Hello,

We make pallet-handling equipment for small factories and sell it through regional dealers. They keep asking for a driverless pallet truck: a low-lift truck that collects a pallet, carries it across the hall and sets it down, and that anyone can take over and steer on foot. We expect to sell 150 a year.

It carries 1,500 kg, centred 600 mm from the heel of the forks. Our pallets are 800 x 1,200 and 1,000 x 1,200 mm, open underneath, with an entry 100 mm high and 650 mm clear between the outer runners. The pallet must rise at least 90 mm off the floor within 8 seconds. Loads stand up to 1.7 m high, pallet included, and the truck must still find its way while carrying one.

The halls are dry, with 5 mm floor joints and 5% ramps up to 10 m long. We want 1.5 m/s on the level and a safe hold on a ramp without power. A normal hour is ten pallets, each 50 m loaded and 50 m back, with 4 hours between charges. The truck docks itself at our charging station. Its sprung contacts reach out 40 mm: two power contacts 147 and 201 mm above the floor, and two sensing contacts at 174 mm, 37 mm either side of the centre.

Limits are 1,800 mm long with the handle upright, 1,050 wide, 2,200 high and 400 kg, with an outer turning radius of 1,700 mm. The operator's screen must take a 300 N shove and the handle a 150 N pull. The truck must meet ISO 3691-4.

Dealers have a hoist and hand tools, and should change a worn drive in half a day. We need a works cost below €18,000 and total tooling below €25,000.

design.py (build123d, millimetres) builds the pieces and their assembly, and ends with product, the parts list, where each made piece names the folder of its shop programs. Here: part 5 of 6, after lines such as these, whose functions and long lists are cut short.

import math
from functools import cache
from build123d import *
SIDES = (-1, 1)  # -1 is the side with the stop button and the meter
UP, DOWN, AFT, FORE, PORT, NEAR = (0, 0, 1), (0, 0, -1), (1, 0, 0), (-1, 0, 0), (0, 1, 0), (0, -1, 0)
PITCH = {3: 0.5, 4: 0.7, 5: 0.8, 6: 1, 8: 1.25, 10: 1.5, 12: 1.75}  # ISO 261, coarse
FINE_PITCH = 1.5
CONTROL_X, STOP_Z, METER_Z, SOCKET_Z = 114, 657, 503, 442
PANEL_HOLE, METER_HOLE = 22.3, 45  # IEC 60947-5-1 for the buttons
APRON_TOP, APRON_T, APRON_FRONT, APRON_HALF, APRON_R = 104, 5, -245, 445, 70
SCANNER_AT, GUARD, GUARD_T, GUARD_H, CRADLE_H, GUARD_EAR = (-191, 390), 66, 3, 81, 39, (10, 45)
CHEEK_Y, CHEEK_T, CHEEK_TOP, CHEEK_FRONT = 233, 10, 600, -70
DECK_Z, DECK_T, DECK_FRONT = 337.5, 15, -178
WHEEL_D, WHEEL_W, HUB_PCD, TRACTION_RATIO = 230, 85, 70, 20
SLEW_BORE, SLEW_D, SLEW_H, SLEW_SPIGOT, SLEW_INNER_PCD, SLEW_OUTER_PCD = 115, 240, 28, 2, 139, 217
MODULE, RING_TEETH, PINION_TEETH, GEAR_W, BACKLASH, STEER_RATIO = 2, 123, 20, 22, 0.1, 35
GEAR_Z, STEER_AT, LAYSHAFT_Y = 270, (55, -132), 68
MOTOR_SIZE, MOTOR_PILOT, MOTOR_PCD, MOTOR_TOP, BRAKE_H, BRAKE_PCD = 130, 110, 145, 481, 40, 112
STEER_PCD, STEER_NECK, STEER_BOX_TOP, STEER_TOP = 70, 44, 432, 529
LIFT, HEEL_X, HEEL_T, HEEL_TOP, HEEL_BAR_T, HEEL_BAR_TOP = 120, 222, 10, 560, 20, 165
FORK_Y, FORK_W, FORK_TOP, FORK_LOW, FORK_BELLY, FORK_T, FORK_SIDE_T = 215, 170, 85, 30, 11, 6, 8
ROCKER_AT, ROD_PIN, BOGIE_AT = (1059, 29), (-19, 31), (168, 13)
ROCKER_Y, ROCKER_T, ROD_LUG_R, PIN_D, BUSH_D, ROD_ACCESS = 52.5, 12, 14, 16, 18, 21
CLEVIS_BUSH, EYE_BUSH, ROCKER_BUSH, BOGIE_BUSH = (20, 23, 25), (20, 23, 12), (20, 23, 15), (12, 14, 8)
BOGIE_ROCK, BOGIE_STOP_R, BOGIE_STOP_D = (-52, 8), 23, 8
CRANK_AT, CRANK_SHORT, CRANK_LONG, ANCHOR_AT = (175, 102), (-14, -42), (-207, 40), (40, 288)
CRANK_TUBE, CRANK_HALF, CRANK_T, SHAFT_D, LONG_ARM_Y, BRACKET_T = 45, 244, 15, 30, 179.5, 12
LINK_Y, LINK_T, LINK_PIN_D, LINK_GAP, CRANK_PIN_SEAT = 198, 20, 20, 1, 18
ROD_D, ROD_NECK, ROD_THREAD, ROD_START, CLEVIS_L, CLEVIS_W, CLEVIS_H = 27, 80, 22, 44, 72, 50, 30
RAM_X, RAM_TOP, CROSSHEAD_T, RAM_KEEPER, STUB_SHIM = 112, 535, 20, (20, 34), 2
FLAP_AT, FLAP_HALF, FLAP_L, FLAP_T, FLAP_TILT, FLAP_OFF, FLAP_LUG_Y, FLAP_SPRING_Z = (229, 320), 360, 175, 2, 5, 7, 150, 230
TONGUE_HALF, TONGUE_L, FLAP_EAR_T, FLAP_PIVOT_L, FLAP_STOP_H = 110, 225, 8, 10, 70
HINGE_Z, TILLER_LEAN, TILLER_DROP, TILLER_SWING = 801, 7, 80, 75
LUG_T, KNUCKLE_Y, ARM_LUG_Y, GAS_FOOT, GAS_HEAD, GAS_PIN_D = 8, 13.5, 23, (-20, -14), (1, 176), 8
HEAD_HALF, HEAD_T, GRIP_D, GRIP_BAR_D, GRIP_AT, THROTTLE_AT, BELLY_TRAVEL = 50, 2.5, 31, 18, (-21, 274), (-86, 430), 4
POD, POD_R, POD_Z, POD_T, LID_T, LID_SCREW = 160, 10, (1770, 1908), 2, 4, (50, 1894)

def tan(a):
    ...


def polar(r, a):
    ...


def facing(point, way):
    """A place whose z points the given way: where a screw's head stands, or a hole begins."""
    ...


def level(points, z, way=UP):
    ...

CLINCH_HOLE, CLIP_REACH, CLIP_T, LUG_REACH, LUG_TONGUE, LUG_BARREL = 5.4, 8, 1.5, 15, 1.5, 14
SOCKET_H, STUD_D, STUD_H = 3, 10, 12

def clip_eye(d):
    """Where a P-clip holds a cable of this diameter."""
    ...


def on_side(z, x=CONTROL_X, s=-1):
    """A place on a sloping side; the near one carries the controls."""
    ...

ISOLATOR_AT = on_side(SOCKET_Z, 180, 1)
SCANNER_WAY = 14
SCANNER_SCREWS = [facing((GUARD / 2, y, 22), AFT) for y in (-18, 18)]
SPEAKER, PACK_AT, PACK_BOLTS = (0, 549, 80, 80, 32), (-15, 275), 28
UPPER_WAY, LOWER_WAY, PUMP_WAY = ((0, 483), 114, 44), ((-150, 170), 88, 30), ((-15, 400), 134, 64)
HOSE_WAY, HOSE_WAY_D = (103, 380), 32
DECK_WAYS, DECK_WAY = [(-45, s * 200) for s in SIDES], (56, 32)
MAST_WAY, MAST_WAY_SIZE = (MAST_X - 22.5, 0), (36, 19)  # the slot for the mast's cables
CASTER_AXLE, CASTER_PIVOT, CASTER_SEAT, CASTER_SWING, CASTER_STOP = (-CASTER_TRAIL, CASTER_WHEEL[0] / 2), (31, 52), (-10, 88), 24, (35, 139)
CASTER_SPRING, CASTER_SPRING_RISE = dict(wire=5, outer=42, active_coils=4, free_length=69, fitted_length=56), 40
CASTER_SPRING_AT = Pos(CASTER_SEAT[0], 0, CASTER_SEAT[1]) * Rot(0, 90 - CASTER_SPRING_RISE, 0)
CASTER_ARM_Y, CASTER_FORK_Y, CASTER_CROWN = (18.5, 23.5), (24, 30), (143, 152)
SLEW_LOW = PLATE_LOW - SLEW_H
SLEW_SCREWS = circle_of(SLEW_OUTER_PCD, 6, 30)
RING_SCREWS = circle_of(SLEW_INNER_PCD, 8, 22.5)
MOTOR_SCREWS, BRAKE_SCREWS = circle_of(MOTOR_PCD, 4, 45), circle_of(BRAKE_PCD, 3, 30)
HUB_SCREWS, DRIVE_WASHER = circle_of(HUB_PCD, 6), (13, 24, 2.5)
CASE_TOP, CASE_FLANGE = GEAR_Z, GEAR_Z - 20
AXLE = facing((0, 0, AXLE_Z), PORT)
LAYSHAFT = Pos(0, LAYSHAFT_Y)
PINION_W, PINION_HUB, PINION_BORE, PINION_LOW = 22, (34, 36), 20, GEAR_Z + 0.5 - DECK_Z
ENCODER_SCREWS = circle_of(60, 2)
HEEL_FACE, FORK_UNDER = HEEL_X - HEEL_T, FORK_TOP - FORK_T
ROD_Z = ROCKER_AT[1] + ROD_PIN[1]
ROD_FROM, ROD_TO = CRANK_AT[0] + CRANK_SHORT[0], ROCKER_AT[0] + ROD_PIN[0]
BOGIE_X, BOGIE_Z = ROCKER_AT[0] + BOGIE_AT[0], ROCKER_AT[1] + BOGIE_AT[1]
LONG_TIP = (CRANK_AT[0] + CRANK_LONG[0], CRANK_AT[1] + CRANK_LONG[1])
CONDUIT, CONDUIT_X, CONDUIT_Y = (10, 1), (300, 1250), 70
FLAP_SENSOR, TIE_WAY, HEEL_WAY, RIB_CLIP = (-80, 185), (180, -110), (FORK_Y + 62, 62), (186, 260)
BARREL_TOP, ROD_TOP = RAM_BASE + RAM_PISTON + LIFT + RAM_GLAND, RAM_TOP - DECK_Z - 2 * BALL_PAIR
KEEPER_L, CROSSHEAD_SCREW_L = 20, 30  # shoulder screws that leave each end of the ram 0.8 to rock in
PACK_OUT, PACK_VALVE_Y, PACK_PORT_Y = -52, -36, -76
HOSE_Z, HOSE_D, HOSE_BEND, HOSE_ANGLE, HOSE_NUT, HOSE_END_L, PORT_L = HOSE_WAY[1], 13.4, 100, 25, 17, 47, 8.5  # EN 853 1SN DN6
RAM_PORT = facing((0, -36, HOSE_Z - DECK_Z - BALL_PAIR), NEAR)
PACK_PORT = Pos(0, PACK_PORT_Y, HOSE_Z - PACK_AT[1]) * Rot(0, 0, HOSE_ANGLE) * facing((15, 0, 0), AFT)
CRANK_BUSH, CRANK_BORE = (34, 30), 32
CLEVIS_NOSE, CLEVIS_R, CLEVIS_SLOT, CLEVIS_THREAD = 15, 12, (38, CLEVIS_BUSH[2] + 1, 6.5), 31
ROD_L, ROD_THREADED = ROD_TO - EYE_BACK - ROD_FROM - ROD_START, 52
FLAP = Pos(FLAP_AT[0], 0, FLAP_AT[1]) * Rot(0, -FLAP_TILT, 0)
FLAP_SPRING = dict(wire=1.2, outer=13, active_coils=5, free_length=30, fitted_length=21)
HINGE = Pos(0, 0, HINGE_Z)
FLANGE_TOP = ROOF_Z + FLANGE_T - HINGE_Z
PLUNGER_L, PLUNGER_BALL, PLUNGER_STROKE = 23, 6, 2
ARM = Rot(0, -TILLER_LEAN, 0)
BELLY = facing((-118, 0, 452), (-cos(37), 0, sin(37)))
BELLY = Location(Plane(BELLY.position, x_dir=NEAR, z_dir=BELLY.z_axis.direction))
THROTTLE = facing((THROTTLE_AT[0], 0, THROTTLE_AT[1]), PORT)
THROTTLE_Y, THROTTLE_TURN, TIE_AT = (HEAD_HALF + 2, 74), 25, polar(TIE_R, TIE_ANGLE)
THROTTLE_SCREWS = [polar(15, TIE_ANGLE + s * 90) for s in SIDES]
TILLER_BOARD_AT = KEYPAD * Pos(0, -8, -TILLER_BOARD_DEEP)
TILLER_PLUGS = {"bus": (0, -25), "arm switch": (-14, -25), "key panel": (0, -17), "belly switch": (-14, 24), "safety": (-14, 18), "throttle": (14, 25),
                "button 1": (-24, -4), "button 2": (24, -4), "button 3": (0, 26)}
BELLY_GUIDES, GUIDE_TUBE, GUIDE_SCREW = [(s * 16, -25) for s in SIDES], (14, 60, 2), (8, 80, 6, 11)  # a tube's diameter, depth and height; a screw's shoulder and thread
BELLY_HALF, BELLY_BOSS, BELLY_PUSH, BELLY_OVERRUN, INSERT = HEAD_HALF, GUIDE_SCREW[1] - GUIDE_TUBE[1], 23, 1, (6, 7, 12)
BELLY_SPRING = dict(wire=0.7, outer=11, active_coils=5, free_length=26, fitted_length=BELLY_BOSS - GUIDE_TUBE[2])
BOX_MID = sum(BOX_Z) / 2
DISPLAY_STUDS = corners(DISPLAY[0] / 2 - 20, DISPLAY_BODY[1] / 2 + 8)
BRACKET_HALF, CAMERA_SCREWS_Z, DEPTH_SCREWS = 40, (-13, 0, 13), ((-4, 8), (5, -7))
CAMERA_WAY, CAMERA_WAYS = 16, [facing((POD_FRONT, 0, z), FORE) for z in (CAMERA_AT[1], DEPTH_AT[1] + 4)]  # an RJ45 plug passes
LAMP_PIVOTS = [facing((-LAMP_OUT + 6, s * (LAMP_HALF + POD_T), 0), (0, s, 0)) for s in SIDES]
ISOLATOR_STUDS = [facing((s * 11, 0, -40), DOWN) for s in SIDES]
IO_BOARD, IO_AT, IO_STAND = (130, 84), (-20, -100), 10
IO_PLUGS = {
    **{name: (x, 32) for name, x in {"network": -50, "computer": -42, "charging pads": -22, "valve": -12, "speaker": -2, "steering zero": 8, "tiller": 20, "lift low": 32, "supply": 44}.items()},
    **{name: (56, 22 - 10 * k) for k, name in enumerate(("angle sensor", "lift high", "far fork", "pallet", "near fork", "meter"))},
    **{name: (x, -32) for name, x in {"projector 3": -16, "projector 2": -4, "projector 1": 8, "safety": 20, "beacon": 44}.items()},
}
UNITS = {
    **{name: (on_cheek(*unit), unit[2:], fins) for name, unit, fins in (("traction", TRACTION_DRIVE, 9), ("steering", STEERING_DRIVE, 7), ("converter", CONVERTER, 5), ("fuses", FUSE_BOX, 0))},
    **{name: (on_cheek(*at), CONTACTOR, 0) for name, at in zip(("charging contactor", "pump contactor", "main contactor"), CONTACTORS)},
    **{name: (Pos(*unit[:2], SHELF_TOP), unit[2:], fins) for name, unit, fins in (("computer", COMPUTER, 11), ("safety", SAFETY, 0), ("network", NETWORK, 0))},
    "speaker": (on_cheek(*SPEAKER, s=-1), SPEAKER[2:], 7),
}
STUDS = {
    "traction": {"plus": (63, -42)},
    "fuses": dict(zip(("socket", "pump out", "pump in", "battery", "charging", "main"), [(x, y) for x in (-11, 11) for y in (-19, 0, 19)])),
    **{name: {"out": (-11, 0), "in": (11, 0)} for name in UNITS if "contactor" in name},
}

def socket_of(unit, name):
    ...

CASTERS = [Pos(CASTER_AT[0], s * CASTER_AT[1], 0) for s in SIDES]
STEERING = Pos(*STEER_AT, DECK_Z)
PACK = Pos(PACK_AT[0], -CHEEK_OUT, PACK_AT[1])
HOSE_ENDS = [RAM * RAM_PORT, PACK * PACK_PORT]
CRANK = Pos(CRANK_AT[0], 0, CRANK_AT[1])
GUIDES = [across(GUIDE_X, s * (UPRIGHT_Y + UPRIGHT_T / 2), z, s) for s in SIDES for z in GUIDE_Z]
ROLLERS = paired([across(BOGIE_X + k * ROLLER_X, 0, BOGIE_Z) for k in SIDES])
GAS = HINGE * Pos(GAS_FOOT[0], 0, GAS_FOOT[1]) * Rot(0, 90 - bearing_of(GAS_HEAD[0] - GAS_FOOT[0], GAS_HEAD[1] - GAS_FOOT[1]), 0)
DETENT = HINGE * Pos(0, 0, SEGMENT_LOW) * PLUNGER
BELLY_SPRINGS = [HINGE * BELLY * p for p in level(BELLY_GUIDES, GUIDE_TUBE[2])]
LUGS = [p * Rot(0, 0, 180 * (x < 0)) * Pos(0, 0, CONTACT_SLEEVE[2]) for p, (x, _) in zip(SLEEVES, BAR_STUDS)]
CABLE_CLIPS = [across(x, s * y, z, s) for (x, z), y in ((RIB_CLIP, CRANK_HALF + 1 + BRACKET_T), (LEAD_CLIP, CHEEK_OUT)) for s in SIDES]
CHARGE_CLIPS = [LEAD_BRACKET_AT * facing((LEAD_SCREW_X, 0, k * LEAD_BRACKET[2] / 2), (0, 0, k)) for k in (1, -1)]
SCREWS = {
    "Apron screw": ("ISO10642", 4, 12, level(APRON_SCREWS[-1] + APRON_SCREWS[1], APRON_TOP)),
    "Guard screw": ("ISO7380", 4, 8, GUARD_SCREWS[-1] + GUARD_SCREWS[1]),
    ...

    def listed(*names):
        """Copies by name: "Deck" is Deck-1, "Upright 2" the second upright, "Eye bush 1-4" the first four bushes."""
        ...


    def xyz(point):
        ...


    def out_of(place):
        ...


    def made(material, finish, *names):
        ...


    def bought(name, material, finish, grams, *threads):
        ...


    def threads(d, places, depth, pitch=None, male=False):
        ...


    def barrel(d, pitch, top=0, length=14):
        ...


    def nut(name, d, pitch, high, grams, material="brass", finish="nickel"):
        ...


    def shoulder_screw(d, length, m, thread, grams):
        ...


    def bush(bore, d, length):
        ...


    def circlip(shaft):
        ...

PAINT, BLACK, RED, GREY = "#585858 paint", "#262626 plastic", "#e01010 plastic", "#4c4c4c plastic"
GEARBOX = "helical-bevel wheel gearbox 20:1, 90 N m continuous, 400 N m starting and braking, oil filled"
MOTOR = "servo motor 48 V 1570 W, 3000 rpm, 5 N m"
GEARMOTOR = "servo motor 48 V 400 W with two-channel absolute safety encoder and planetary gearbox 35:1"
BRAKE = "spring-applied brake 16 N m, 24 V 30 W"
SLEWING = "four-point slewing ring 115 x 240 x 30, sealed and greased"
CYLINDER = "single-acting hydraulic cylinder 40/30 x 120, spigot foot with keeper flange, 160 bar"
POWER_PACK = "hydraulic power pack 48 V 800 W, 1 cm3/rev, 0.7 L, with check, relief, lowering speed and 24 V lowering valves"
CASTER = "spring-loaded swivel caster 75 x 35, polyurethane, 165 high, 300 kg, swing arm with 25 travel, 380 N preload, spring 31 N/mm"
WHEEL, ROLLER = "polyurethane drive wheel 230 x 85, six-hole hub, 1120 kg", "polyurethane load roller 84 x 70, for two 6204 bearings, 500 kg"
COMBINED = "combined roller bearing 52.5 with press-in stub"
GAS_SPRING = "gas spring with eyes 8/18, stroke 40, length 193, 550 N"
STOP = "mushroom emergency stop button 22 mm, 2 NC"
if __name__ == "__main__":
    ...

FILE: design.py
    SCANNER, LIDAR_UNIT = "safety laser scanner 270 degrees, 24 V 4 W", "3D lidar 360 degrees, 24 V 7 W, Ethernet"
    PANEL_PC, PROJECTOR = "10.1 inch touch display, 24 V 12 W, Ethernet", "red LED warning line projector 24 V 6 W"
    BEACON_UNIT, CAMERA_UNIT = "green LED dome beacon 75 mm, 24 V 2 W", "navigation camera with four lamps, 24 V 3 W, Ethernet"
    METER, SOCKET = "battery and hour meter 52 mm, 24 V, CAN", "sealed two-pole charging socket 22 mm with cap, 48 V 16 A"
    SELECTOR, RESET = "selector switch 22 mm, 2 positions, 2 NO", "push button 22 mm, yellow, 1 NO"
    KEY_SWITCH, READOUT_UNIT = "key switch 16 mm, 1 NO", "tiller display 24 V 1 W, CAN"
    BELLY_UNIT, THROTTLE_UNIT = "plunger safety switch, opens at 2 of its 5 mm travel, spring return, 2 NC", "two-channel Hall throttle sensor 5 V, hollow, 25 degrees each way, spring centred"
    ANGLE_UNIT, ANTENNA = "hollow-shaft absolute angle sensor, bore 30, 24 V, CAN", "dual-band Wi-Fi antenna with SMA bulkhead socket"
    BALL_PLUNGER, ISOLATOR = "ball plunger M10 x 23, socket, steel, 20 to 40 N", "battery isolator switch 48 V 150 A, lockable, for a 45 mm hole"

    pieces = {
        **made("structural steel S355", PAINT, "Pump cheek", "Power cheek", "Deck", "Guide channel", "Front beam", "Rear beam", "Roof plate", "Tiller shelf", "Anchor boss", "Caster bridge",
               "Drive plate", "Heel bar", "Heel plate", "Fork top", "Near fork side", "Far fork side", "Upright", "Crosshead", "Crosshead rib", "Cross tie", "Crank bracket", "Crank tube",
               "Short arm", "Long arm", "Connecting link", "Push rod", "Rod eye", "Rocker arm", "Rocker hub", "Bogie plate", "Tiller stem", "Knuckle lug", "Arm lug", "Tiller flange", "Bearing ring",
               "Stop segment", "Scanner hood", "Scanner cradle", "Guard ear", "Mast foot"),
        **made("mild steel S235", PAINT, "Skirt", "Switch bar", "Rear post", "Front bracket", "Side bracket", "Bumper rail", "Near apron", "Far apron", "Shell tab", "Shell corner", "Tip bracket",
               "Lead bracket", "Flap lug", "Flap stop", "Flap ear", "Arm tube", "Switch plate", "Lead conduit", "Box back", "Mast tube", "Mast gusset", "Box saddle", "Pod floor", "Pod lid", "Lid flange", "Electrical shelf"),
        **made("steel DC01", PAINT, "Cover clip", "Control shell", "Plain shell", "Back panel", "Pallet flap", "Screen box", "Box side",
               "Pod shell", "Pod back", "Camera bracket", "Depth bracket", "Lamp fork"),
        **made("alloy steel 42CrMo4", "ground steel", "Crank shaft", "Crank pin", "Anchor pin", "Clevis pin", "Rod pin", "Rocker shaft", "Bogie pin", "Hinge stop pin", "Gas spring pin"),
        **made("steel C45", "zinc steel", "Clevis", "Stop post", "Grip axle", "Throttle rod"),
        **made("steel C45", "ground steel", "Roller axle", "Hinge pin"),
        **made("steel C45", "blackened steel", "Ring gear", "Steering pinion", "Stop lever"),
        **made("mild steel S235", "zinc steel", "Grip bar"),
        **made("aluminium 6061-T6", "aluminium", "Cover post", "Lidar sink"),
        **made("aluminium 6061-T6", PAINT, "Hub cap"),
        **made("spring steel", "zinc steel", "Flap spring", "Belly spring"),
        **made("copper", "copper", "Charging bar", "Charging pad", "Contact sleeve"),
        **made("acetal (POM)", BLACK, "Charging block"),
        **made("acetal (POM)", GREY, "Charging box"),
        **made("ABS", "#5f66a3 plastic", "Front cover"),
        **made("PA12", GREY, "Front shroud", "Rear shroud", "Tiller head", "Near cheek", "Far cheek", "Hand guard", "Near grip", "Far grip"),
        **made("PA12", "#8e8e8e plastic", "Head lid", "Key panel"),
        **made("PA12", RED, "Belly button", "Near throttle", "Far throttle"),
        **made("FR4", "green plastic", "Tiller board"),
        "IO board": {"folder": "io_board", "material": "FR4", "finish": "green plastic"},
        **{name: {"bought": f"TAPPING {m}x{length}" if standard == "TAPPING" else f"{standard} M{m}x{length}"} for name, (standard, m, length, _) in SCREWS.items()},

        "Bumper edge": bought("pressure-sensitive safety edge 21 x 25, self-adhesive, 8k2", "rubber EPDM", GREY, 750),
        "Safety scanner": bought(SCANNER, "aluminium", "#3c3c3c paint", 200, threads(4, [p * Pos(0, 0, -GUARD_T) for p in SCANNER_SCREWS], 9)),
        "Scanner window": bought(SCANNER, "PC", BLACK, 50),
        "Contact stud": {"bought": "ISO10642 M5x25", "material": "brass", "finish": "brass"},
        "Contact washer": bought("spring lock washer M5, DIN 127 B, 5.1 x 9.2 x 1.2", "spring steel", "zinc steel", 0.36),
        "Contact nut": {"bought": "ISO4032 M5", "material": "brass", "finish": "brass"},
        "Bar lug": bought("right-angle tube lug 10 mm2, M5", "copper", "tin-plated copper", 6),
        "Pad lug": bought("right-angle tube lug 0.75 mm2, M5", "copper", "tin-plated copper", 3),
        "Battery meter": bought(METER, "ABS", GREY, 60, barrel(METER_HOLE - 1, 1.5)),
        "Meter glass": bought(METER, "glass", "#808080 plastic", 4),
        "Battery isolator": bought(ISOLATOR, "PA6 and copper", BLACK, 150, barrel(METER_HOLE - 1, 1.5)),
        "Isolator knob": bought(ISOLATOR, "PA6", RED, 14),
        "Meter nut": nut("ring nut M44x1.5, 6 thick", METER_HOLE - 1, 1.5, 6, 5, "PA6", BLACK),
        "Charging socket": bought(SOCKET, "PA6", "#e6e6e6 plastic", 25, barrel(22, 1.5)),
        "Socket cap": bought(SOCKET, "PA6", GREY, 10),
        "Stop button": bought(STOP, "PA6", "#e6e6e6 plastic", 42, barrel(22, 1.5)),
        "Stop button head": bought(STOP, "PA6", RED, 14),
        "Stop legend": bought("yellow emergency stop legend ring 53 mm, self-adhesive", "PVC", "#f0f078 plastic", 2),
        "Panel nut": nut("panel nut M22x1.5", 22, 1.5, 3, 6.4),

        "Caster plate": bought(CASTER, "zinc steel", "zinc steel", 1100),
        "Caster fork": bought(CASTER, "zinc steel", "zinc steel", 1220),
        "Caster arm": bought(CASTER, "zinc steel", "zinc steel", 400),
        "Caster spring": bought(CASTER, "spring steel", "zinc steel", 108),
        "Caster wheel": bought(CASTER, "polyurethane on an aluminium hub", "#f0a010 plastic", 330),

        "Drive washer": {"bought": "ISO7089 M12"},
        "Slewing outer ring": bought(SLEWING, "alloy steel 42CrMo4", "blackened steel", 3750, threads(8, level(SLEW_SCREWS, SLEW_H + SLEW_SPIGOT), SLEW_H + SLEW_SPIGOT)),
        "Slewing inner ring": bought(SLEWING, "alloy steel 42CrMo4", "blackened steel", 3800),
        "Gear case": bought(GEARBOX, "ductile iron", "#303030 paint", 17000, threads(8, level(RING_SCREWS, CASE_TOP), 14)),
        "Input pinion": bought(GEARBOX, "case-hardening steel 16MnCr5", "ground steel", 350),
        "Input bearing": bought(GEARBOX, "bearing steel 100Cr6", "ground steel", 115),
        "Layshaft": bought(GEARBOX, "case-hardening steel 16MnCr5", "ground steel", 1100),
        "Layshaft bearing": bought(GEARBOX, "bearing steel 100Cr6", "ground steel", 45),
        "Output shaft": bought(GEARBOX, "case-hardening steel 16MnCr5", "ground steel", 2700, threads(10, level(HUB_SCREWS, 10, DOWN), 15)),
        "Wheel side taper bearing": bought(GEARBOX, "bearing steel 100Cr6", "ground steel", 230),
        "Outer taper bearing": bought(GEARBOX, "bearing steel 100Cr6", "ground steel", 125),
        "Output seal": bought(GEARBOX, "rubber NBR", "black rubber", 12),
        "Wheel hub": bought(WHEEL, "cast iron", "black paint", 6300),
        "Drive tyre": bought(WHEEL, "polyurethane", "#f0a010 plastic", 1300),
        "Traction motor": bought(MOTOR, "aluminium and electrical steel", "black paint", 6200, threads(6, level(BRAKE_SCREWS, MOTOR_TOP - DECK_Z), 14)),
        "Traction rotor": bought(MOTOR, "steel and magnets", "ground steel", 3300),
        "Motor key": bought("key DIN 6885 A 6 x 6 x 28", "steel C45", "bright steel", 7.6),
        "Brake magnet": bought(BRAKE, "mild steel S235", "zinc steel", 2300, threads(3, level(ENCODER_SCREWS, BRAKE_H), 8)),
        "Brake disc": bought(BRAKE, "steel hub, aluminium disc with linings", BLACK, 255),
        "Brake key": bought("key DIN 6885 A 5 x 5 x 18", "steel C45", "bright steel", 3.3),
        "Traction encoder": bought("safety encoder 5 V, 1024 lines, two separate outputs", "aluminium", BLACK, 110),
        "Steering gearbox": bought(GEARMOTOR, "steel", "blackened steel", 1200),
        "Steering output": bought(GEARMOTOR, "steel", "ground steel", 600),
        "Steering motor": bought(GEARMOTOR, "aluminium and electrical steel", "black paint", 1000),
        "Steering rotor": bought(GEARMOTOR, "steel and magnets", "ground steel", 600),
        "Pinion key": bought("key DIN 6885 A 6 x 6 x 32", "steel C45", "bright steel", 8.7),
        "Pinion circlip": circlip(PINION_BORE),
        "Steering zero switch": bought("inductive proximity switch M12 x 95, range 4, 24 V, PNP", "brass", "nickel", 50, barrel(12, 1, 89, 88)),
        "Lift switch": bought("inductive proximity switch M12 x 50, range 4, 24 V, PNP", "brass", "nickel", 28, barrel(12, 1, 44, 43)),
        "Pallet switch": bought("inductive proximity switch M12 x 50, range 4, 24 V, PNP", "brass", "nickel", 28, barrel(12, 1, 44, 43)),
        "Switch nut": nut("sensor nut M12x1", 12, 1, 4, 4.7),

        "Cylinder barrel": bought(CYLINDER, "steel", "black paint", 1750, threads(14, [RAM_PORT * Pos(0, 0, PORT_L)], PORT_L + 2, FINE_PITCH, True)),
        "Cylinder rod": bought(CYLINDER, "steel, hard chromed", "chrome", 1020, threads(8, level([(0, 0)], ROD_TOP), 18)),
        "Ball seat": bought("conical seat DIN 6319 D 14.2", "case-hardened steel", "blackened steel", 10),
        "Ball washer": bought("spherical washer DIN 6319 C 13", "case-hardened steel", "blackened steel", 7),
        "Cylinder screw": shoulder_screw(10, KEEPER_L, 8, 13, 27),
        "Crosshead screw": shoulder_screw(10, CROSSHEAD_SCREW_L, 8, 13, 33),
        "Crosshead washer": {"bought": "ISO7089 M10"},
        "Hose end": bought("crimped end of the DN6 hydraulic hose, swivel nut M14x1.5, 225 bar", "steel", "zinc steel", 62, threads(14, [facing((0, 0, 0), DOWN)], PORT_L, FINE_PITCH)),
        "Pump manifold": bought(POWER_PACK, "aluminium", "aluminium", 1800, threads(10, [facing((0, 0, s * PACK_BOLTS), PORT) for s in SIDES], 22),
                                threads(14, [PACK_PORT * Pos(0, 0, PORT_L)], PORT_L + 2, FINE_PITCH, True)),
        "Pump motor": bought(POWER_PACK, "steel and copper", "black paint", 3200),
        "Oil tank": bought(POWER_PACK, "PP", "white plastic", 750),

        "Roller stub": bought(COMBINED, "steel", "ground steel", 290),
        "Stub shim": bought("shim ring DIN 988 25 x 35 x 2", "steel", "bright steel", 7.3),
        "Guide roller": bought(COMBINED, "bearing steel 100Cr6", "ground steel", 150),
        "Tip sensor": bought("photoelectric sensor with background suppression, 24 V, PNP, M8 plug on its pigtail", "ABS", BLACK, 20),
        "Flap pivot": shoulder_screw(6, FLAP_PIVOT_L, 5, 9.5, 6),
        "Flap peg nut": {"bought": "ISO4032 M5"},
        "Crank bush": bush(SHAFT_D, *CRANK_BUSH),
        "Shaft circlip": circlip(SHAFT_D),
        "Link bush": bush(LINK_PIN_D, LINK_PIN_D + 3, LINK_T),
        "Link circlip": circlip(20),
        "Clevis bush": bush(*CLEVIS_BUSH),
        "Clevis circlip": circlip(CLEVIS_BUSH[0]),
        "Rod locknut": nut("thin hexagon nut DIN 439 M22x1.5", ROD_THREAD, FINE_PITCH, 11, 44, "steel", "zinc steel"),
        "Eye bush": bush(*EYE_BUSH),
        "Rod circlip": circlip(EYE_BUSH[0]),
        "Rocker bush": bush(*ROCKER_BUSH),
        "Bogie circlip": circlip(BOGIE_BUSH[0]),
        "Bogie bush": bush(*BOGIE_BUSH),
        "Bogie stop pin": bought("spring pin ISO 8752 8 x 20", "spring steel", "oiled spring steel", 4.6),
        "Roller shim": bought("spacer ring 20 x 28 x 3", "steel C45", "bright steel", 7),
        "Roller bearing inner": {"bought": "BEARING 6204"},
        "Roller bearing outer": {"bought": "BEARING 6204"},
        "Roller hub": bought(ROLLER, "steel", "black paint", 730),
        "Roller tyre": bought(ROLLER, "polyurethane", "#f0a010 plastic", 220),

        "Stem bearing inner": bought("deep groove ball bearing 6006-2RS, 30 x 55 x 13", "bearing steel 100Cr6", "ground steel", 40),
        "Stem bearing outer": bought("deep groove ball bearing 6006-2RS, 30 x 55 x 13", "bearing steel 100Cr6", "ground steel", 75),
        "Stem circlip": circlip(30),
        "Ball plunger": bought(BALL_PLUNGER, "steel", "blackened steel", 10.8, barrel(10, PITCH[10], 0, PLUNGER_L)),
        "Plunger ball": bought(BALL_PLUNGER, "hardened steel", "bright steel", 0.9),
        "Tiller angle sensor": bought(ANGLE_UNIT, "PBT-GF30", BLACK, 80),
        "Angle sensor rotor": bought(ANGLE_UNIT, "steel", "bright steel", 25),
        "Hinge spring pin": bought("spring pin ISO 8752 3 x 36", "spring steel", "oiled spring steel", 1.3),
        "Hinge bush": bush(PIN_D, BUSH_D, LUG_T),
        "Tiller switch": bought("inductive safety switch M8 x 40, range 2, 24 V, two OSSD outputs", "brass", "nickel", 12, barrel(8, 1, 34, 33)),
        "Tiller switch nut": nut("sensor nut M8x1", 8, 1, 4, 1.9),
        "Gas spring rod": bought(GAS_SPRING, "steel C35", "chrome", 50),
        "Gas spring tube": bought(GAS_SPRING, "mild steel S235", "black paint", 70),
        "Tiller display": bought(READOUT_UNIT, "ABS", "#8e8e8e plastic", 25),
        "Tiller display glass": bought(READOUT_UNIT, "glass", "#3a3a3a plastic", 0.5),
        "Key switch": bought(KEY_SWITCH, "zinc", GREY, 30, barrel(16, 1)),
        "Key": bought(KEY_SWITCH, "PA6", "#3a3a3a plastic", 5),
        "Tiller button": bought("sealed push button 16 mm, 1 NO", "PA6", BLACK, 10, barrel(16, 1)),
        "Button nut": nut("panel nut M16x1", 16, 1, 2.5, 2.4),
        "Belly switch": bought(BELLY_UNIT, "PA6", BLACK, 12),
        "Belly plunger": bought(BELLY_UNIT, "PA6", BLACK, 3),
        "Belly insert": {"bought": f"INSERT M{INSERT[0]}x{INSERT[2]}"},
        "Belly guide": shoulder_screw(*GUIDE_SCREW, 39),
        "Throttle sensor": bought(THROTTLE_UNIT, "PBT-GF30", BLACK, 20, threads(3, level(THROTTLE_SCREWS, 0), 9)),
        "Throttle rotor": bought(THROTTLE_UNIT, "PBT-GF30", BLACK, 6),

        "Touch display": bought(PANEL_PC, "aluminium", "#505050 paint", 1100, threads(4, level(DISPLAY_STUDS, 0), 10, male=True)),
        "Display glass": bought(PANEL_PC, "glass", "#101010 plastic", 90),
        "Clinch nut": {"bought": "CLINCH M4"},
        "Display nut": {"bought": "ISO4032 M4"},
        "Mode selector": bought(SELECTOR, "PA6", "#e6e6e6 plastic", 40, barrel(22, 1.5)),
        "Selector knob": bought(SELECTOR, "PA6", "#3a3a3a plastic", 4),
        "Reset button": bought(RESET, "PA6", "#e6e6e6 plastic", 35, barrel(22, 1.5)),
        "Reset cap": bought(RESET, "PA6", "#d8d070 plastic", 2),
        "Antenna socket": bought(ANTENNA, "brass", "nickel", 9, barrel(6.35, 0.706, 0, 12)),
        "Antenna": bought(ANTENNA, "TPE", GREY, 25),
        "Antenna nut": nut("SMA nut 1/4-36", 6.35, 0.706, 1.8, 0.34),
        "Beacon": bought(BEACON_UNIT, "ABS", GREY, 60, barrel(22, 1.5)),
        "Beacon dome": bought(BEACON_UNIT, "PC", "#10e010 plastic", 20),
        "Lidar": bought(LIDAR_UNIT, "aluminium", "#505050 paint", 165),
        "Lidar window": bought(LIDAR_UNIT, "PC", "#404040 plastic", 100),
        "Camera": bought(CAMERA_UNIT, "aluminium", "#505050 paint", 180, threads(3, [facing((0, s * (BRACKET_HALF - POD_T), z), (0, s, 0)) for s in SIDES for z in CAMERA_SCREWS_Z], 8)),
        "Camera lamp": bought(CAMERA_UNIT, "PC", "#e8e820 plastic", 0.2),
        "Depth camera": bought("3D depth camera 24 V 5 W, Ethernet", "aluminium", "#505050 paint", 200, threads(3, [facing((x, s * (BRACKET_HALF - POD_T), z), (0, s, 0)) for s in SIDES for x, z in DEPTH_SCREWS], 8)),
        "Warning projector": bought(PROJECTOR, "aluminium", "#303030 paint", 190, threads(4, [p * Pos(0, 0, -POD_T) for p in LAMP_PIVOTS], 8)),
        "Projector lens": bought(PROJECTOR, "PC", "#9a3030 plastic", 5),

        "Battery": bought("LiFePO4 battery 48 V 23 Ah with BMS, cell protection and thermistors, 100 A peak, CAN", "steel case and cells", "black paint", 14000),
        "Traction drive": bought("servo drive 48 V, 40 A rated, 120 A peak in the phases, with supply current limit, safe torque off and brake output, CAN", "aluminium", "aluminium", 1000),
        "Steering drive": bought("servo drive 48 V, 12 A rated, 36 A peak, with safe torque off, CAN", "aluminium", "aluminium", 500),
        "Converter": bought("isolated DC-DC converter 48 V to 24 V, 240 W, with remote on/off", "aluminium", "aluminium", 400),
        "Fuse box": bought("fuse box 48 V: 100 A main, 63 A charging, 20 A socket, 30 A pump, 10 A control", "PA6", BLACK, 130),
        "Contactor": bought("DC contactor 48 V 100 A, 24 V coil, with mirror contact", "PA6 and copper", BLACK, 300),
        "Speaker": bought("voice alarm speaker 24 V 5 W", "ABS", BLACK, 180),
        "Navigation computer": bought("fanless navigation computer 24 V 30 W with Wi-Fi, CAN and Ethernet", "aluminium", "black paint", 800),
        "Safety controller": bought("two-channel safety controller 24 V 5 W, with speed and angle monitoring", "PC", "yellow plastic", 280),
        "Ethernet switch": bought("8-port Ethernet switch 24 V 4 W, with passive 24 V power on its ports", "steel", "black paint", 200),
        **{name: bought(f"open grommet for a hole of {hole}", "rubber EPDM", "black rubber", grams) for name, hole, grams in (("Skirt grommet", 22, 2), ("Box grommet", 24, 1.2), ("Lid grommet", 14, 0.8), ("Pod grommet", 8, 0.4),
                                                                                                                              ("Apron grommet", SCANNER_WAY, 0.9), ("Heel grommet", 14, 2.2), ("Tie grommet", 14, 1.3),
                                                                                                                              ("Camera grommet", CAMERA_WAY, 0.9), ("Hose grommet", HOSE_WAY_D, 3.5))},
        **{name: bought(f"edge grommet for a slot of {length} x {width}", "rubber EPDM", "black rubber", grams)
           for name, length, width, grams in (("Upper slot grommet", *UPPER_WAY[1:], 9), ("Lower slot grommet", *LOWER_WAY[1:], 7), ("Pump slot grommet", *PUMP_WAY[1:], 12), ("Deck grommet", *DECK_WAY, 7),
                                              ("Roof grommet", *MAST_WAY_SIZE, 3))},
        "Mast bush": bought("open edge bush for tube 76 x 3", "rubber EPDM", "black rubber", 5),
        "Cable clip": bought("P-clip for a 4 mm cable, M4", "PA6", BLACK, 0.4),
        "Charging lead clip": bought("P-clip for an 8 mm cable, M4", "PA6", BLACK, 0.7),
        "Board standoff": {"bought": f"STANDOFF M3x{IO_STAND}"},
    }
    pieces["Clevis"]["threads"] = threads(ROD_THREAD, [facing((CLEVIS_L, 0, 0), AFT)], CLEVIS_THREAD, FINE_PITCH)
    pieces["Push rod"]["threads"] = barrel(ROD_THREAD, FINE_PITCH, ROD_THREADED, ROD_THREADED)

    # Bodies; 1 is the near one of a pair, 2 the far one

    NAMES = {1: "near", 2: "far"}
    ROLLER_NAMES = {1: "near leading", 2: "near trailing", 3: "far leading", 4: "far trailing"}

    def share(n, count, *names):
        """The n-th run of count copies of each piece."""
        return [f"{name} {count * (n - 1) + 1}-{count * n}" for name in names]

    bodies = {
        "frame": listed("Skirt"),
        "steering": listed("Slewing inner ring", "Ring gear", "Gear case", "Input bearing", "Layshaft bearing 1-2", "Wheel side taper bearing", "Outer taper bearing", "Output seal", "Ring gear screw"),
        "drive wheel": listed("Output shaft", "Wheel hub", "Drive tyre", "Hub screw"),
        "layshaft": listed("Layshaft"),
        "traction rotor": listed("Traction rotor", "Motor key", "Input pinion", "Brake disc", "Brake key"),
        "steering pinion": listed("Steering output", "Steering pinion", "Pinion key", "Pinion circlip"),
        "steering rotor": listed("Steering rotor"),
        "carriage": listed("Heel bar", "Heel plate", "Fork top 1-2", "Near fork side 1-2", "Far fork side 1-2", "Upright 1-2", "Crosshead", "Crosshead rib 1-2", "Cross tie", "Crank bracket 1-2", "Flap lug 1-2",
                           "Roller stub 1-4", "Tip bracket 1-2", "Tip sensor 1-2", "Tip screw", "Tip sensor screw", "Flap pivot 1-2", "Flap spring", "Spring peg screw", "Pallet switch", "Switch nut 7-8",
                           "Crank shaft", "Shaft circlip 1-2", "Rocker shaft 1-2", "Shaft set screw", "Stub shim 1-4", "Flap stop",
                           "Cylinder rod", "Crosshead screw", "Crosshead washer", "Ball washer 2", "Ball seat 2", "Lead conduit 1-2", "Heel grommet 1-2", "Tie grommet", "Cable clip 1-2", "Cable clip screw 1-2"),
        **{f"guide roller {n}": listed(f"Guide roller {n}") for n in range(1, 5)},
        "flap": listed("Pallet flap", "Flap ear 1-2", "Flap peg screw", "Flap peg nut"),
        "crank": listed("Crank tube", "Short arm 1-2", "Long arm 1-2", "Crank bush 1-2", "Crank pin 1-2", "Link circlip 1-2", "Clevis bush 1-2"),
        "tiller stem": listed("Tiller stem", "Stem bearing inner 1-2", "Stem circlip", "Stop lever", "Angle sensor rotor", "Knuckle lug 1-2", "Hinge stop pin", "Hinge pin", "Hinge spring pin 1-2", "Hub cap 1-2", "Hub cap screw"),
        "tiller": listed("Arm tube", "Arm lug 1-2", "Hinge bush 1-2", "Switch plate", "Tiller switch", "Tiller switch nut 1-2", "Gas spring pin", "Front shroud", "Rear shroud", "Shroud screw", "Rear shroud screw", "Tiller head",
                         "Head lid", "Lid screw", "Key panel", "Key panel screw", "Tiller display", "Tiller display glass 1-2", "Key switch", "Key", "Tiller button 1-3", "Button nut 1-4", "Tiller board",
                         "Tiller board screw", "Belly switch", "Belly switch screw", "Throttle sensor", "Throttle sensor screw", "Grip bar", "Near cheek", "Far cheek", "Hand guard 1-2", "Near grip", "Far grip", "Grip screw",
                         "Grip axle", "Loop screw", "Belly spring 1-2"),
        "gas rod": listed("Gas spring rod"),
        "gas tube": listed("Gas spring tube"),
        "throttle": listed("Throttle rod", "Throttle rotor", "Near throttle", "Far throttle"),
        "belly button": listed("Belly button", "Belly insert 1-2", "Belly guide 1-2"),
        "belly plunger": listed("Belly plunger"),
        "detent ball": listed("Plunger ball"),
    }
    for n, side in NAMES.items():
        bodies[f"{side} caster fork"] = listed(f"Caster fork {n}", f"Caster spring {n}")
        bodies[f"{side} caster arm"] = listed(f"Caster arm {n}")
        bodies[f"{side} caster wheel"] = listed(f"Caster wheel {n}")
        bodies[f"{side} link"] = listed(f"Connecting link {n}", *share(n, 2, "Link bush"))
        bodies[f"{side} rod"] = listed(*share(n, 1, "Clevis", "Clevis pin", "Push rod", "Rod locknut", "Rod eye"), *share(n, 2, "Clevis circlip", "Eye bush"))
        bodies[f"{side} rocker"] = listed(*share(n, 1, "Rocker hub", "Rod pin", "Bogie pin"), *share(n, 2, "Rocker arm", "Rocker bush", "Rod circlip", "Bogie circlip"))
        bodies[f"{side} bogie"] = listed(*share(n, 2, "Bogie plate", "Bogie bush", "Bogie stop pin", "Roller axle"), *share(n, 4, "Roller shim", "Roller bearing inner"))
    for n, name in ROLLER_NAMES.items():
        bodies[f"{name} roller"] = listed(*share(n, 1, "Roller hub", "Roller tyre"), *share(n, 2, "Roller bearing outer"))

    def joined(how, host, *guests):
        return [[guest, *listed(host), how] for guest in listed(*guests)]

    joins = [
        *joined("weld", "Skirt", "Pump cheek", "Power cheek", "Caster bridge 1-2", "Rear post 1-2", "Lead bracket", "Front bracket 1-4", "Side bracket 1-4"),
        *joined("weld", "Pump cheek", "Deck", "Guide channel 1", "Anchor boss 1", "Caster bridge 1"),
        *joined("weld", "Power cheek", "Deck", "Guide channel 2", "Anchor boss 2", "Caster bridge 2"),
        *joined("weld", "Front beam", "Guide channel 1-2", "Roof plate", "Tiller shelf"),
        *joined("weld", "Rear beam", "Guide channel 1-2", "Roof plate"),
        *joined("weld", "Guide channel 2", "Switch bar"),
        *joined("weld", "Bumper rail", "Front bracket 1-4", "Side bracket 1-4"),
        *joined("glue", "Bumper rail", "Bumper edge"),
        *joined("weld", "Control shell", "Shell tab 1-2", "Shell corner 1"),
        *joined("weld", "Plain shell", "Shell tab 3-4", "Shell corner 2"),
        *joined("glue", "Control shell", "Stop legend"),
        *joined("press", "Electrical shelf", "Board standoff 1-4"),
        *joined("press", "Traction rotor", "Brake disc"),  # the keyed hub is pressed on; the disc slides on the hub's splines
        *joined("weld", "Heel bar", "Heel plate", "Flap stop", "Fork top 1-2", "Near fork side 1-2", "Far fork side 1-2", "Upright 1-2", "Crank bracket 1-2"),
        *joined("weld", "Heel plate", "Upright 1-2", "Crosshead", "Crosshead rib 1-2", "Cross tie", "Crank bracket 1-2", "Flap lug 1-2"),
        *joined("weld", "Crosshead", "Upright 1-2", "Crosshead rib 1-2"),
        *joined("weld", "Cross tie", "Upright 1-2", "Crosshead rib 1-2"),
        *joined("weld", "Pallet flap", "Flap ear 1-2"),
        *joined("weld", "Crank tube", "Short arm 1-2", "Long arm 1-2"),
        *joined("press", "Crank tube", "Crank bush 1-2"),
        *joined("snap", "Crank shaft", "Shaft circlip 1-2"),
        *joined("weld", "Tiller stem", "Knuckle lug 1-2"),
        *joined("press", "Tiller stem", "Stem bearing inner 1-2"),
        *joined("glue", "Tiller stem", "Angle sensor rotor"),
        *joined("press", "Tiller flange", "Stem bearing outer 1-2"),
        *joined("weld", "Arm tube", "Arm lug 1-2"),
        *joined("press", "Arm tube", "Gas spring pin"),
        *joined("weld", "Switch plate", "Arm lug 1"),
        *joined("glue", "Key panel", "Tiller display"),
        *joined("glue", "Hand guard 1", "Near cheek", "Near grip"),
        *joined("glue", "Hand guard 2", "Far cheek", "Far grip"),
        *joined("press", "Belly button", "Belly insert 1-2"),
        *joined("glue", "Throttle rod", "Near throttle", "Far throttle", "Throttle rotor"),  # bonded with the sensor at neutral, so there is no backlash
        *joined("weld", "Mast tube", "Mast foot", "Mast gusset 1-3", "Box saddle 1-2", "Pod floor"),
        *joined("weld", "Mast foot", "Mast gusset 1-3"),
        *joined("press", "Mast tube", "Mast bush"),
        *joined("weld", "Box back", "Box saddle 1-2"),
        *joined("weld", "Screen box", "Box side 1-2"),
        *joined("weld", "Pod floor", "Pod shell", "Pod back"),
        *joined("weld", "Pod shell", "Pod back"),
        *joined("press", "Pod shell", "Clinch nut 1-10"),
        *joined("weld", "Pod lid", "Lid flange 1-2"),
    ]

    for n in NAMES:
        joins += [
            *joined("weld", f"Scanner cradle {n}", f"Scanner hood {n}", *share(n, 2, "Guard ear")),
            *joined("weld", f"Fork top {n}", f"Near fork side {n}", f"Far fork side {n}", f"Lead conduit {n}"),
            *joined("press", f"Upright {n}", *share(n, 2, "Roller stub")),
            *joined("press", f"Connecting link {n}", *share(n, 2, "Link bush")),
            *joined("press", f"Long arm {n}", f"Crank pin {n}"),
            *joined("press", f"Short arm {n}", f"Clevis bush {n}"),
            *joined("weld", f"Rod eye {n}", f"Push rod {n}"),
            *joined("press", f"Rod eye {n}", *share(n, 2, "Eye bush")),
            *joined("weld", f"Rocker hub {n}", *share(n, 2, "Rocker arm")),
            *joined("press", f"Rocker hub {n}", *share(n, 2, "Rocker bush")),
            *joined("press", f"Knuckle lug {n}", "Hinge stop pin", f"Hinge spring pin {n}"),
            *joined("press", f"Arm lug {n}", f"Hinge bush {n}"),
        ]
    for n in ROLLER_NAMES:
        joins += [
            *joined("press", f"Bogie plate {n}", f"Bogie bush {n}", f"Bogie stop pin {n}", *share((n + 1) // 2, 2, "Roller axle")),
            *joined("press", f"Roller axle {n}", *share(n, 2, "Roller bearing inner")),
            *joined("press", f"Roller hub {n}", *share(n, 2, "Roller bearing outer")),
        ]

    # Joints

    def joint(name, kind, on, moves, at, axis, span=None, **more):
        return {"name": name, "type": kind, "on": on, "moves": moves, "at": xyz(at), "axis": xyz(axis), **({"range": list(span)} if span else {}), **more}

    def stop(name, at, a, b):
        return {"joint": name, "at": at, "between": listed(a, b)}

    def loop(a, b, at):
        return {"between": [a, b], "at": xyz(at), "axis": xyz(PORT)}

    def spring(copy, a, b, foot, sizes):
        return {"copy": copy, "from": [a, xyz(foot)], "to": [b, xyz(foot * Pos(0, 0, sizes["fitted_length"]))]}

    def lifted(height):
        """The forks at a height, each bogie level under its rocker."""
        swing = math.degrees(math.asin(BOGIE_AT[1] / math.hypot(*BOGIE_AT)) - math.asin((BOGIE_AT[1] - height) / math.hypot(*BOGIE_AT)))
        return {"move": {"lift": height, "near bogie": round(-swing, 1), "far bogie": round(-swing, 1)}, "seconds": 0.4, "steady": True}

    STEER = 90
    GAS_TOP = HINGE * Pos(GAS_HEAD[0], 0, GAS_HEAD[1])
    joints = [
        joint("steering", "hinge", "frame", "steering", (0, 0, SLEW_LOW), UP, (-STEER, STEER)),  # the controller's range; the stop post only catches a runaway, beyond 160 degrees
        joint("traction", "hinge", "steering", "drive wheel", AXLE, PORT),
        joint("layshaft", "hinge", "steering", "layshaft", LAYSHAFT * Pos(0, 0, CASE_FLANGE), UP),
        joint("traction rotor", "hinge", "frame", "traction rotor", (0, 0, MOTOR_TOP), UP),
        joint("steering pinion", "hinge", "frame", "steering pinion", STEERING, UP),
        joint("steering rotor", "hinge", "frame", "steering rotor", (*STEER_AT, STEER_BOX_TOP), UP),
        joint("lift", "slide", "frame", "carriage", (RAM_X, 0, RAM_TOP), UP, (0, LIFT)),
        *[joint(f"guide roller {n}", "hinge", "carriage", f"guide roller {n}", p * Pos(0, 0, 17), PORT) for n, p in enumerate(GUIDES, 1)],
        joint("crank", "hinge", "carriage", "crank", CRANK, NEAR),
        joint("flap", "hinge", "carriage", "flap", FLAP, PORT, (0, FLAP_TILT)),
        joint("tiller swivel", "hinge", "frame", "tiller stem", HINGE * Pos(0, 0, FLANGE_TOP), UP, (-TILLER_SWING, TILLER_SWING), holds_by=listed("Plunger ball", "Stop lever")),
        joint("detent", "slide", "frame", "detent ball", DETENT, -out_of(DETENT), (0, PLUNGER_STROKE)),
        joint("tiller", "hinge", "tiller stem", "tiller", HINGE, NEAR, (0, TILLER_DROP), holds_by="hand"),  # the gas spring returns it upright
        joint("gas foot", "hinge", "tiller stem", "gas rod", GAS, PORT),
        joint("gas spring", "slide", "gas rod", "gas tube", GAS * Pos(0, 0, 120), out_of(GAS), (-38, 2)),
        joint("throttle", "hinge", "tiller", "throttle", HINGE * THROTTLE, PORT, (-THROTTLE_TURN, THROTTLE_TURN), holds_by="hand"),  # the sensor's own spring centres it
        joint("belly button", "slide", "tiller", "belly button", HINGE * BELLY * Pos(0, BELLY_GUIDES[0][1], -GUIDE_TUBE[1] / 2), -out_of(BELLY), (0, BELLY_TRAVEL)),
        joint("belly plunger", "slide", "tiller", "belly plunger", HINGE * BELLY * Pos(0, 0, 9), -out_of(BELLY), (0, BELLY_TRAVEL + BELLY_OVERRUN)),
    ]
    stops = [
        *[stop("lift", at, "Cylinder rod", "Cylinder barrel") for at in (0, LIFT)],
        stop("flap", 0, "Pallet flap", "Flap lug"), stop("flap", FLAP_TILT, "Pallet flap", "Flap stop"),
        *[stop("tiller swivel", s * TILLER_SWING, "Stop lever", "Stop segment") for s in SIDES],
        *[stop("tiller", at, "Arm lug", "Hinge stop pin") for at in (0, TILLER_DROP)],
        *[stop("throttle", s * THROTTLE_TURN, "Throttle rotor", "Throttle sensor") for s in SIDES],
        stop("belly button", 0, "Belly guide", "Tiller head"), stop("belly button", BELLY_TRAVEL, "Belly button", "Tiller head"),
    ]
    followers = [
        {"joint": "belly plunger", "between": listed("Belly plunger", "Belly button"), "toward": -1},
        {"joint": "detent", "between": listed("Plunger ball", "Stop lever"), "toward": -1},
    ]
    loops = [loop("tiller", "gas tube", GAS_TOP)]
    springs = [spring("Flap spring-1", "carriage", "flap", facing((HEEL_X, 0, FLAP_SPRING_Z), AFT), FLAP_SPRING)]
    for (n, side), s, caster in zip(NAMES.items(), SIDES, CASTERS):
        y = s * FORK_Y
        joints += [
            joint(f"{side} caster swivel", "hinge", "frame", f"{side} caster fork", caster * Pos(0, 0, CASTER_CROWN[1]), UP),
            joint(f"{side} caster arm", "hinge", f"{side} caster fork", f"{side} caster arm", caster * Pos(CASTER_PIVOT[0], 0, CASTER_PIVOT[1]), PORT, (0, CASTER_SWING)),
            joint(f"{side} caster wheel", "hinge", f"{side} caster arm", f"{side} caster wheel", caster * Pos(CASTER_AXLE[0], 0, CASTER_AXLE[1]), PORT),
            joint(f"{side} link", "hinge", "crank", f"{side} link", (LONG_TIP[0], s * LINK_Y, LONG_TIP[1]), PORT),
            joint(f"{side} rod", "hinge", "crank", f"{side} rod", (ROD_FROM, y, ROD_Z), PORT),
            joint(f"{side} rocker", "hinge", "carriage", f"{side} rocker", (ROCKER_AT[0], y, ROCKER_AT[1]), PORT),
            # The floor keeps a bogie level; it rocks a few degrees with the forks down, and through all of its range only with them up
            joint(f"{side} bogie", "hinge", f"{side} rocker", f"{side} bogie", (BOGIE_X, y, BOGIE_Z), PORT, BOGIE_ROCK, after={"lift": LIFT}, holds_by="load"),
        ]
        stops += [stop(f"{side} bogie", at, f"Bogie stop pin {2 * n}", f"Rocker arm {2 * n}") for at in BOGIE_ROCK]
        stops += [stop(f"{side} caster arm", at, f"Caster arm {n}", f"Caster fork {n}") for at in (0, CASTER_SWING)]
        springs += [spring(f"Caster spring-{n}", f"{side} caster arm", f"{side} caster fork", caster * CASTER_SPRING_AT, CASTER_SPRING),
                    spring(f"Belly spring-{n}", "tiller", "belly button", BELLY_SPRINGS[n - 1], BELLY_SPRING)]
        loops += [loop("frame", f"{side} link", (ANCHOR_AT[0], s * LINK_Y, ANCHOR_AT[1])), loop(f"{side} rocker", f"{side} rod", (ROD_TO, y, ROD_Z))]
    for n, name in ROLLER_NAMES.items():
        side = name.split()[0]
        joints.append(joint(f"{name} roller", "hinge", f"{side} bogie", f"{name} roller", ROLLERS[n - 1], PORT))

    # The gear case turns with the steering while the traction motor stands, so steering alone also turns the wheel a twentieth as far
    couples = [
        {"follows": "layshaft", "drive": "traction", "ratio": 6.25, "between": listed("Layshaft", "Output shaft"), "unit": True},
        {"follows": "traction rotor", "drive": "layshaft", "ratio": -TRACTION_RATIO / 6.25, "between": listed("Input pinion", "Layshaft"), "unit": True},
        {"follows": "steering pinion", "drive": "steering", "ratio": -RING_TEETH / PINION_TEETH, "between": listed("Steering pinion", "Ring gear")},
        {"follows": "steering rotor", "drive": "steering pinion", "ratio": STEER_RATIO, "between": listed("Steering rotor", "Steering output"), "unit": True},
    ]

    def cable(d, *points, finish="black rubber", bend=None):
        """Straight runs between corners, each bent at 3.2 d or as given; after a body's name the points move with that body."""
        body, route = "frame", []
        for p in points:
            body, route = (p, route) if isinstance(p, str) else (body, [*route, (body, Vector(*xyz(p)))])
        ways = [(b - a).normalized() for (_, a), (_, b) in zip(route, route[1:])]
        through = [(*route[0], ways[0])]
        for (body, p), a, b in zip(route[1:], ways, ways[1:]):
            reach = (bend or 3.2 * d) * tan(a.get_angle(b) / 2)
            through += [(body, p - a * reach, a), (body, p + b * reach, b)] if reach > 1 else [(body, p, b)]
        return {"d": d, "finish": finish, "through": [[body, xyz(p), xyz(way)] for body, p, way in [*through, (*route[-1], ways[-1])]]}

    def socket(unit, name, out=0):
        return (UNITS[unit][0] * socket_of(unit, name) * Pos(0, 0, SOCKET_H + out)).position

    def into(unit, name, straight):
        """The last straight run of a lead, into its socket."""
        return [socket(unit, name, straight), socket(unit, name)]

    def on_stud(stud, angle):
        """Where a lead leaves its lug, which points this way."""
        return stud * Pos(*polar(STUD_D / 2, angle), STUD_H - 5)

    def lug(unit, name, angle):
        return on_stud(UNITS[unit][0] * Pos(*STUDS[unit][name], UNITS[unit][1][2]), angle)

    def window(x, z=483, s=1):
        """Through a cheek, from outside."""
        return [(x, s * 262, z), (x, s * 200, z)]

    def through_cheek(unit, name, z):
        """Out through the power cheek at this height, and into a socket above or below."""
        end = socket(unit, name)
        return [(end.X, 195, z), (end.X, end.Y, z), end]

    def to_board(plug, top=634):
        x, y = (a + b for a, b in zip(IO_AT, IO_PLUGS[plug]))
        return [(x, y, top), (x, y, CHEEK_TOP + IO_STAND + 1.6)]

    def up_to_board(plug, aside=0):
        """Through the middle of the shelf, to the board's inner row of plugs."""
        x = IO_AT[0] + IO_PLUGS[plug][0]
        return [(x, -28, 575), (x, -28, 634), *[(u + aside, v, z) for u, v, z in to_board(plug)]]

    def to_safety(name, out=39):
        """Round the shelf's rear edge."""
        corner, end = into("safety", name, out)
        return [(corner.X, corner.Y, 578), corner, end]

    def down_mast(x, y, z):
        """Through the roof's grommet in a lane of its own, and aside at this height."""
        return [(x, y, 800), (x, y, z), (x, math.copysign(75, y), z)]

    def in_head(*points):
        return [HINGE * (p if isinstance(p, Location) else Pos(*p)) for p in points]

    def on_tiller_board(plug, *heights):
        return in_head(*[TILLER_BOARD_AT * Pos(*TILLER_PLUGS[plug], z) for z in heights or (13, 1.6)])

    def down_tiller(x, y, aside):
        """Beside the gas spring, behind the hinge pin and down the stem."""
        return [*in_head(*[ARM * Pos(*p) for p in ((x, y, 296), (x, y, 130), (26, y, 78), (26, aside, 38))]), "tiller stem", *in_head((22, aside, -6), (0, aside, -28), (0, aside, -120)), "frame", (0, aside, 620)]

    def scanner_lead(s):
        x, y = SCANNER_AT
        return [(x, s * y, APRON_TOP + 6), (x, s * y, 80), (-222, s * 310, 80), (-222, s * 215, 80), (-140, s * 215, 80), (-66, s * 205, 290), (-66, s * 205, 560)]

    def fork_lead(s):
        y = s * FORK_Y
        pipe, way = (y + s * CONDUIT_Y, FORK_UNDER - CONDUIT[0] / 2), (s * HEEL_WAY[0], HEEL_WAY[1])
        low, high = ((p * clip_eye(4)).position for p in CABLE_CLIPS[s > 0::2])
        return ["carriage", (1336, y + s * 17, 57), (1336, y + s * 44, 57), (1285, *pipe), (285, *pipe), (250, *way), (low.X, *way), *[low + (0, 0, z) for z in (-40, -8, 8, 40)],
                "frame", (172, s * 270, 470), (high.X + 16, s * 262, 530), high - (0, 0, 20), high + (0, 0, 22), (115, s * 222, 640)]

    def to_lug(n):
        """Through the power cheek and its clip, ahead of the drive wheel, to a charging bar."""
        eye, end = (CHARGE_CLIPS[n] * clip_eye(8)).position, (LUGS[n] * Pos(LUG_REACH, 0, LUG_TONGUE)).position
        return [(eye.X, 268, eye.Z), eye - (0, 20, 0), (eye.X, end.Y, end.Z), end]

    def in_box(y, z, x=76):
        """From a device in the screen box, through the box's back into the mast."""
        return [(x, y, BOX_MID + z), (124, y, BOX_MID + z)]

    def from_socket(s, z):
        """From the charging socket, through the pump cheek and over the traction motor."""
        return [*[on_side(SOCKET_Z) * Pos(3 * s, 0, -deep) for deep in (28, 70)], *window(24 + 3 * s, 478, -1), (20, -180, z), (20, 110, z)]

    PLUS, ISOLATOR_IN, ISOLATOR_OUT = "red rubber", *[ISOLATOR_AT * p for p in ISOLATOR_STUDS]
    RAM_HOSE, PACK_HOSE = [(p * Pos(0, 0, HOSE_END_L)).position for p in HOSE_ENDS]
    # 48 V rail: battery, 100 A peak -> isolator -> fuse box. 100 A fuse -> main contactor (Contactor-3) -> traction drive (10 mm2), steering drive (10 mm2), and 30 A fuse -> pump contactor (Contactor-2) -> pump motor
    #   (21 A; 6 mm2). 10 A fuse -> converter, which runs only while the key is on. All return to the traction drive's minus terminals and the battery.
    #   The traction drive draws 40 A at its rating and is set to 60 A at most, which gives its 120 A in the phases, and so its peak torque, up to half speed; with steering (30 A) and converter (5 A) that is 95 A.
    #   The pump runs only while the truck stands.
    #   Charging, 46 A: bars -> charging contactor (Contactor-1), closed only when the pads sense the dock -> 63 A fuse -> battery. A flat truck is charged at its side socket, through a 20 A fuse and no contactor.
    #   The battery's BMS reports its charge to the computer on a CAN lead of its own; the computer passes it on to the meter.
    # 24 V rail: converter, 10 A -> IO board, whose fused branches feed the computer, the safety controller with its scanners, the Ethernet switch (which passes 24 V on to lidar, cameras and display), the tiller and
    #   switches, and the lamps and speaker.
    # 5 V rail: a regulator on each board, 0.5 A -> its controller and the throttle sensor; each drive feeds its own encoder.
    # Traction drive: motor (three phase leads), encoder lead and brake lead. Steering drive: motor and absolute encoder in one hybrid cable. Both on the computer's CAN bus.
    # Safety controller, in: both stop buttons, reset, selector, scanners, bumper, both contacts of the belly switch, both outputs of the arm's switch, and the second output of each encoder, by which it watches speed
    #   and steering angle and picks the scanners' fields. Out: safe torque off of both drives (which drops the brake), the three contactor coils, and the lowering valve's 24 V, so a stop ends lifting and lowering too.
    # IO board: lift, pallet, fork tip and steering zero switches and charging pads in; lowering valve, beacon, projectors and speaker out; meter, angle sensor and tiller on CAN.
    # Tiller board: both throttle channels and three buttons in, display out; belly switch, arm's switch and key only pass through its copper. Ethernet switch: computer, lidar, cameras and display. No fan.
    cables = [
        cable(8, (-112, 212, 538), (-112, 252, 538), (-70, 292, 490), (20, 316, 423), on_stud(ISOLATOR_IN, 180), finish=PLUS),  # battery to isolator
        cable(8, on_stud(ISOLATOR_OUT, 90), (191, 288, 505), (160, 280, 566), lug("fuses", "battery", 0), finish=PLUS),  # isolator to fuse box
        cable(8, (-100, 212, 512), *into("traction", "battery", 54)),  # battery's minus
        cable(8, lug("fuses", "main", 90), (114, 301, 510), lug("main contactor", "in", 270), finish=PLUS),
        cable(8, lug("main contactor", "out", 155), lug("traction", "plus", 335), finish=PLUS),
        cable(6, lug("main contactor", "out", 270), (92, 301, 510), lug("fuses", "pump in", 90), finish=PLUS),
        cable(6, lug("fuses", "pump out", 45), (103, 277, 542), (103, 301, 510), (103, 301, 440), lug("pump contactor", "in", 250), finish=PLUS),
        *[cable(8, socket("traction", pole), socket("steering", pole), finish=finish) for pole, finish in (("minus", "black rubber"), ("plus", PLUS))],  # steering drive's supply
        cable(6, socket("fuses", "converter"), socket("converter", "plus"), finish=PLUS),  # converter's supply
        cable(4, *into("converter", "minus", 27)[::-1], socket("traction", "converter")),  # converter's return
        cable(3, *to_safety("key", 50)[::-1], (66, -100, 594), (66, 100, 594), *through_cheek("converter", "key", 498)),  # the key's pair, on to the converter's remote on/off
        cable(8, lug("fuses", "charging", 0), (143, 280, 548), (144, 288, 500), (144, 298, 370), lug("charging contactor", "in", 315), finish=PLUS),
        cable(8, lug("charging contactor", "out", 90), (92, 301, 290), (92, 268, 245), (92, 268, 198), *to_lug(0), finish=PLUS),  # charging contactor to upper bar
        cable(8, *into("traction", "bar", 38)[::-1], *to_lug(1)),  # minus to lower bar
        cable(4, *from_socket(1, 572), (44, 195, 492), (44, 276, 492), (66, 276, 574), lug("fuses", "socket", 180), finish=PLUS),  # charging socket
        cable(4, *from_socket(-1, 567), *through_cheek("traction", "socket", 472)),  # its return
        *[cable(3, *[p * Pos(LUG_REACH, 0, z) for z in (LUG_TONGUE, 66)], (-150, -190, 220), (-58, -200 + 2 * s, 300), (-58, -200 + 2 * s, 550), *up_to_board("charging pads", s)) for s, p in zip(SIDES, LUGS[2:])],  # charging pads
        *[cable(7, (x, 83, 435), (x, 140, 435), *through_cheek("traction", f"phase {k}", 483), finish="orange rubber") for k, x in enumerate((-16, -6, 4))],  # traction motor's phases
        cable(5, (0, 24, 535), (0, 60, 535), (24, 150, 535), *through_cheek("traction", "encoder", 492)),  # traction encoder
        cable(5, (0, -24, 535), (0, -60, 535), (40, -110, 572), *to_safety("speed", 50)),  # its second output
        cable(5, (-20, 60, 505), (-34, 150, 505), *through_cheek("traction", "brake", 490)),  # brake
        cable(8, (13, -129, 499), (-25, -129, 499), (-45, -95, 562), (-45, 140, 562), *window(-45, 480)[::-1], (-128, 262, 480), (-128, 256, 345), *into("steering", "motor", 18), finish="orange rubber"),  # steering motor
        cable(5, (13, -138, 511), (-8, -138, 511), (-8, -150, 572), *to_safety("angle", 50)),  # its encoder's second output
        cable(6, (105, -304, 327), (105, -304, 350), (40, -272, 350), (22, -266, 410), (22, -200, 410), (0, -185, 562), (0, 60, 562), (44, 165, 562), (44, 195, 478), (44, 266, 478), (62, 272, 440), (62, 301, 412),
              lug("pump contactor", "out", 190), finish=PLUS),  # pump
        cable(6, (105, -276, 327), (105, -276, 350), (50, -258, 350), (32, -258, 400), (32, -196, 400), (10, -185, 554), (10, 60, 554), (32, 165, 554), *through_cheek("traction", "pump", 484)),  # pump's return
        cable(HOSE_D, RAM_HOSE, (RAM_X, PACK_HOSE.Y + (RAM_X - PACK_HOSE.X) * tan(HOSE_ANGLE), HOSE_Z), PACK_HOSE, bend=HOSE_BEND),  # no cable but the DN6 hydraulic hose
        cable(5, PACK * Pos(0, PACK_VALVE_Y, 92), PACK * Pos(0, PACK_VALVE_Y, 135), (-40, -255, 412), (-44, -200, 414), (-48, -185, 550), *up_to_board("valve")),  # lowering valve
        cable(6, *through_cheek("converter", "24 V", 488)[::-1], (-24, 150, 490), (24, 70, 575), *up_to_board("supply")),  # 24 V to the IO board
        cable(6, *to_board("computer")[::-1], socket("computer", "supply")),  # computer's supply and CAN
        cable(6, *to_board("safety")[::-1], socket("safety", "supply")),  # safety controller's supply and CAN, and the valve's 24 V back
        cable(4, *to_board("network", 627)[::-1], *into("network", "supply", 20)),  # Ethernet switch's supply
        cable(5, socket("network", "computer"), *into("computer", "network", 18)),  # computer's Ethernet
        cable(6, *to_safety("drives")[::-1], (46, -90, 586), (46, 90, 586), *through_cheek("traction", "safety", 478)),  # safe torque off and CAN to the traction drive
        cable(6, socket("traction", "bus"), socket("steering", "bus")),  # and on to the steering drive
        cable(5, *to_safety("coils")[::-1], (54, -90, 590), (54, 90, 590), (48, 195, 485), *into("main contactor", "coil", 30)),  # contactor coils
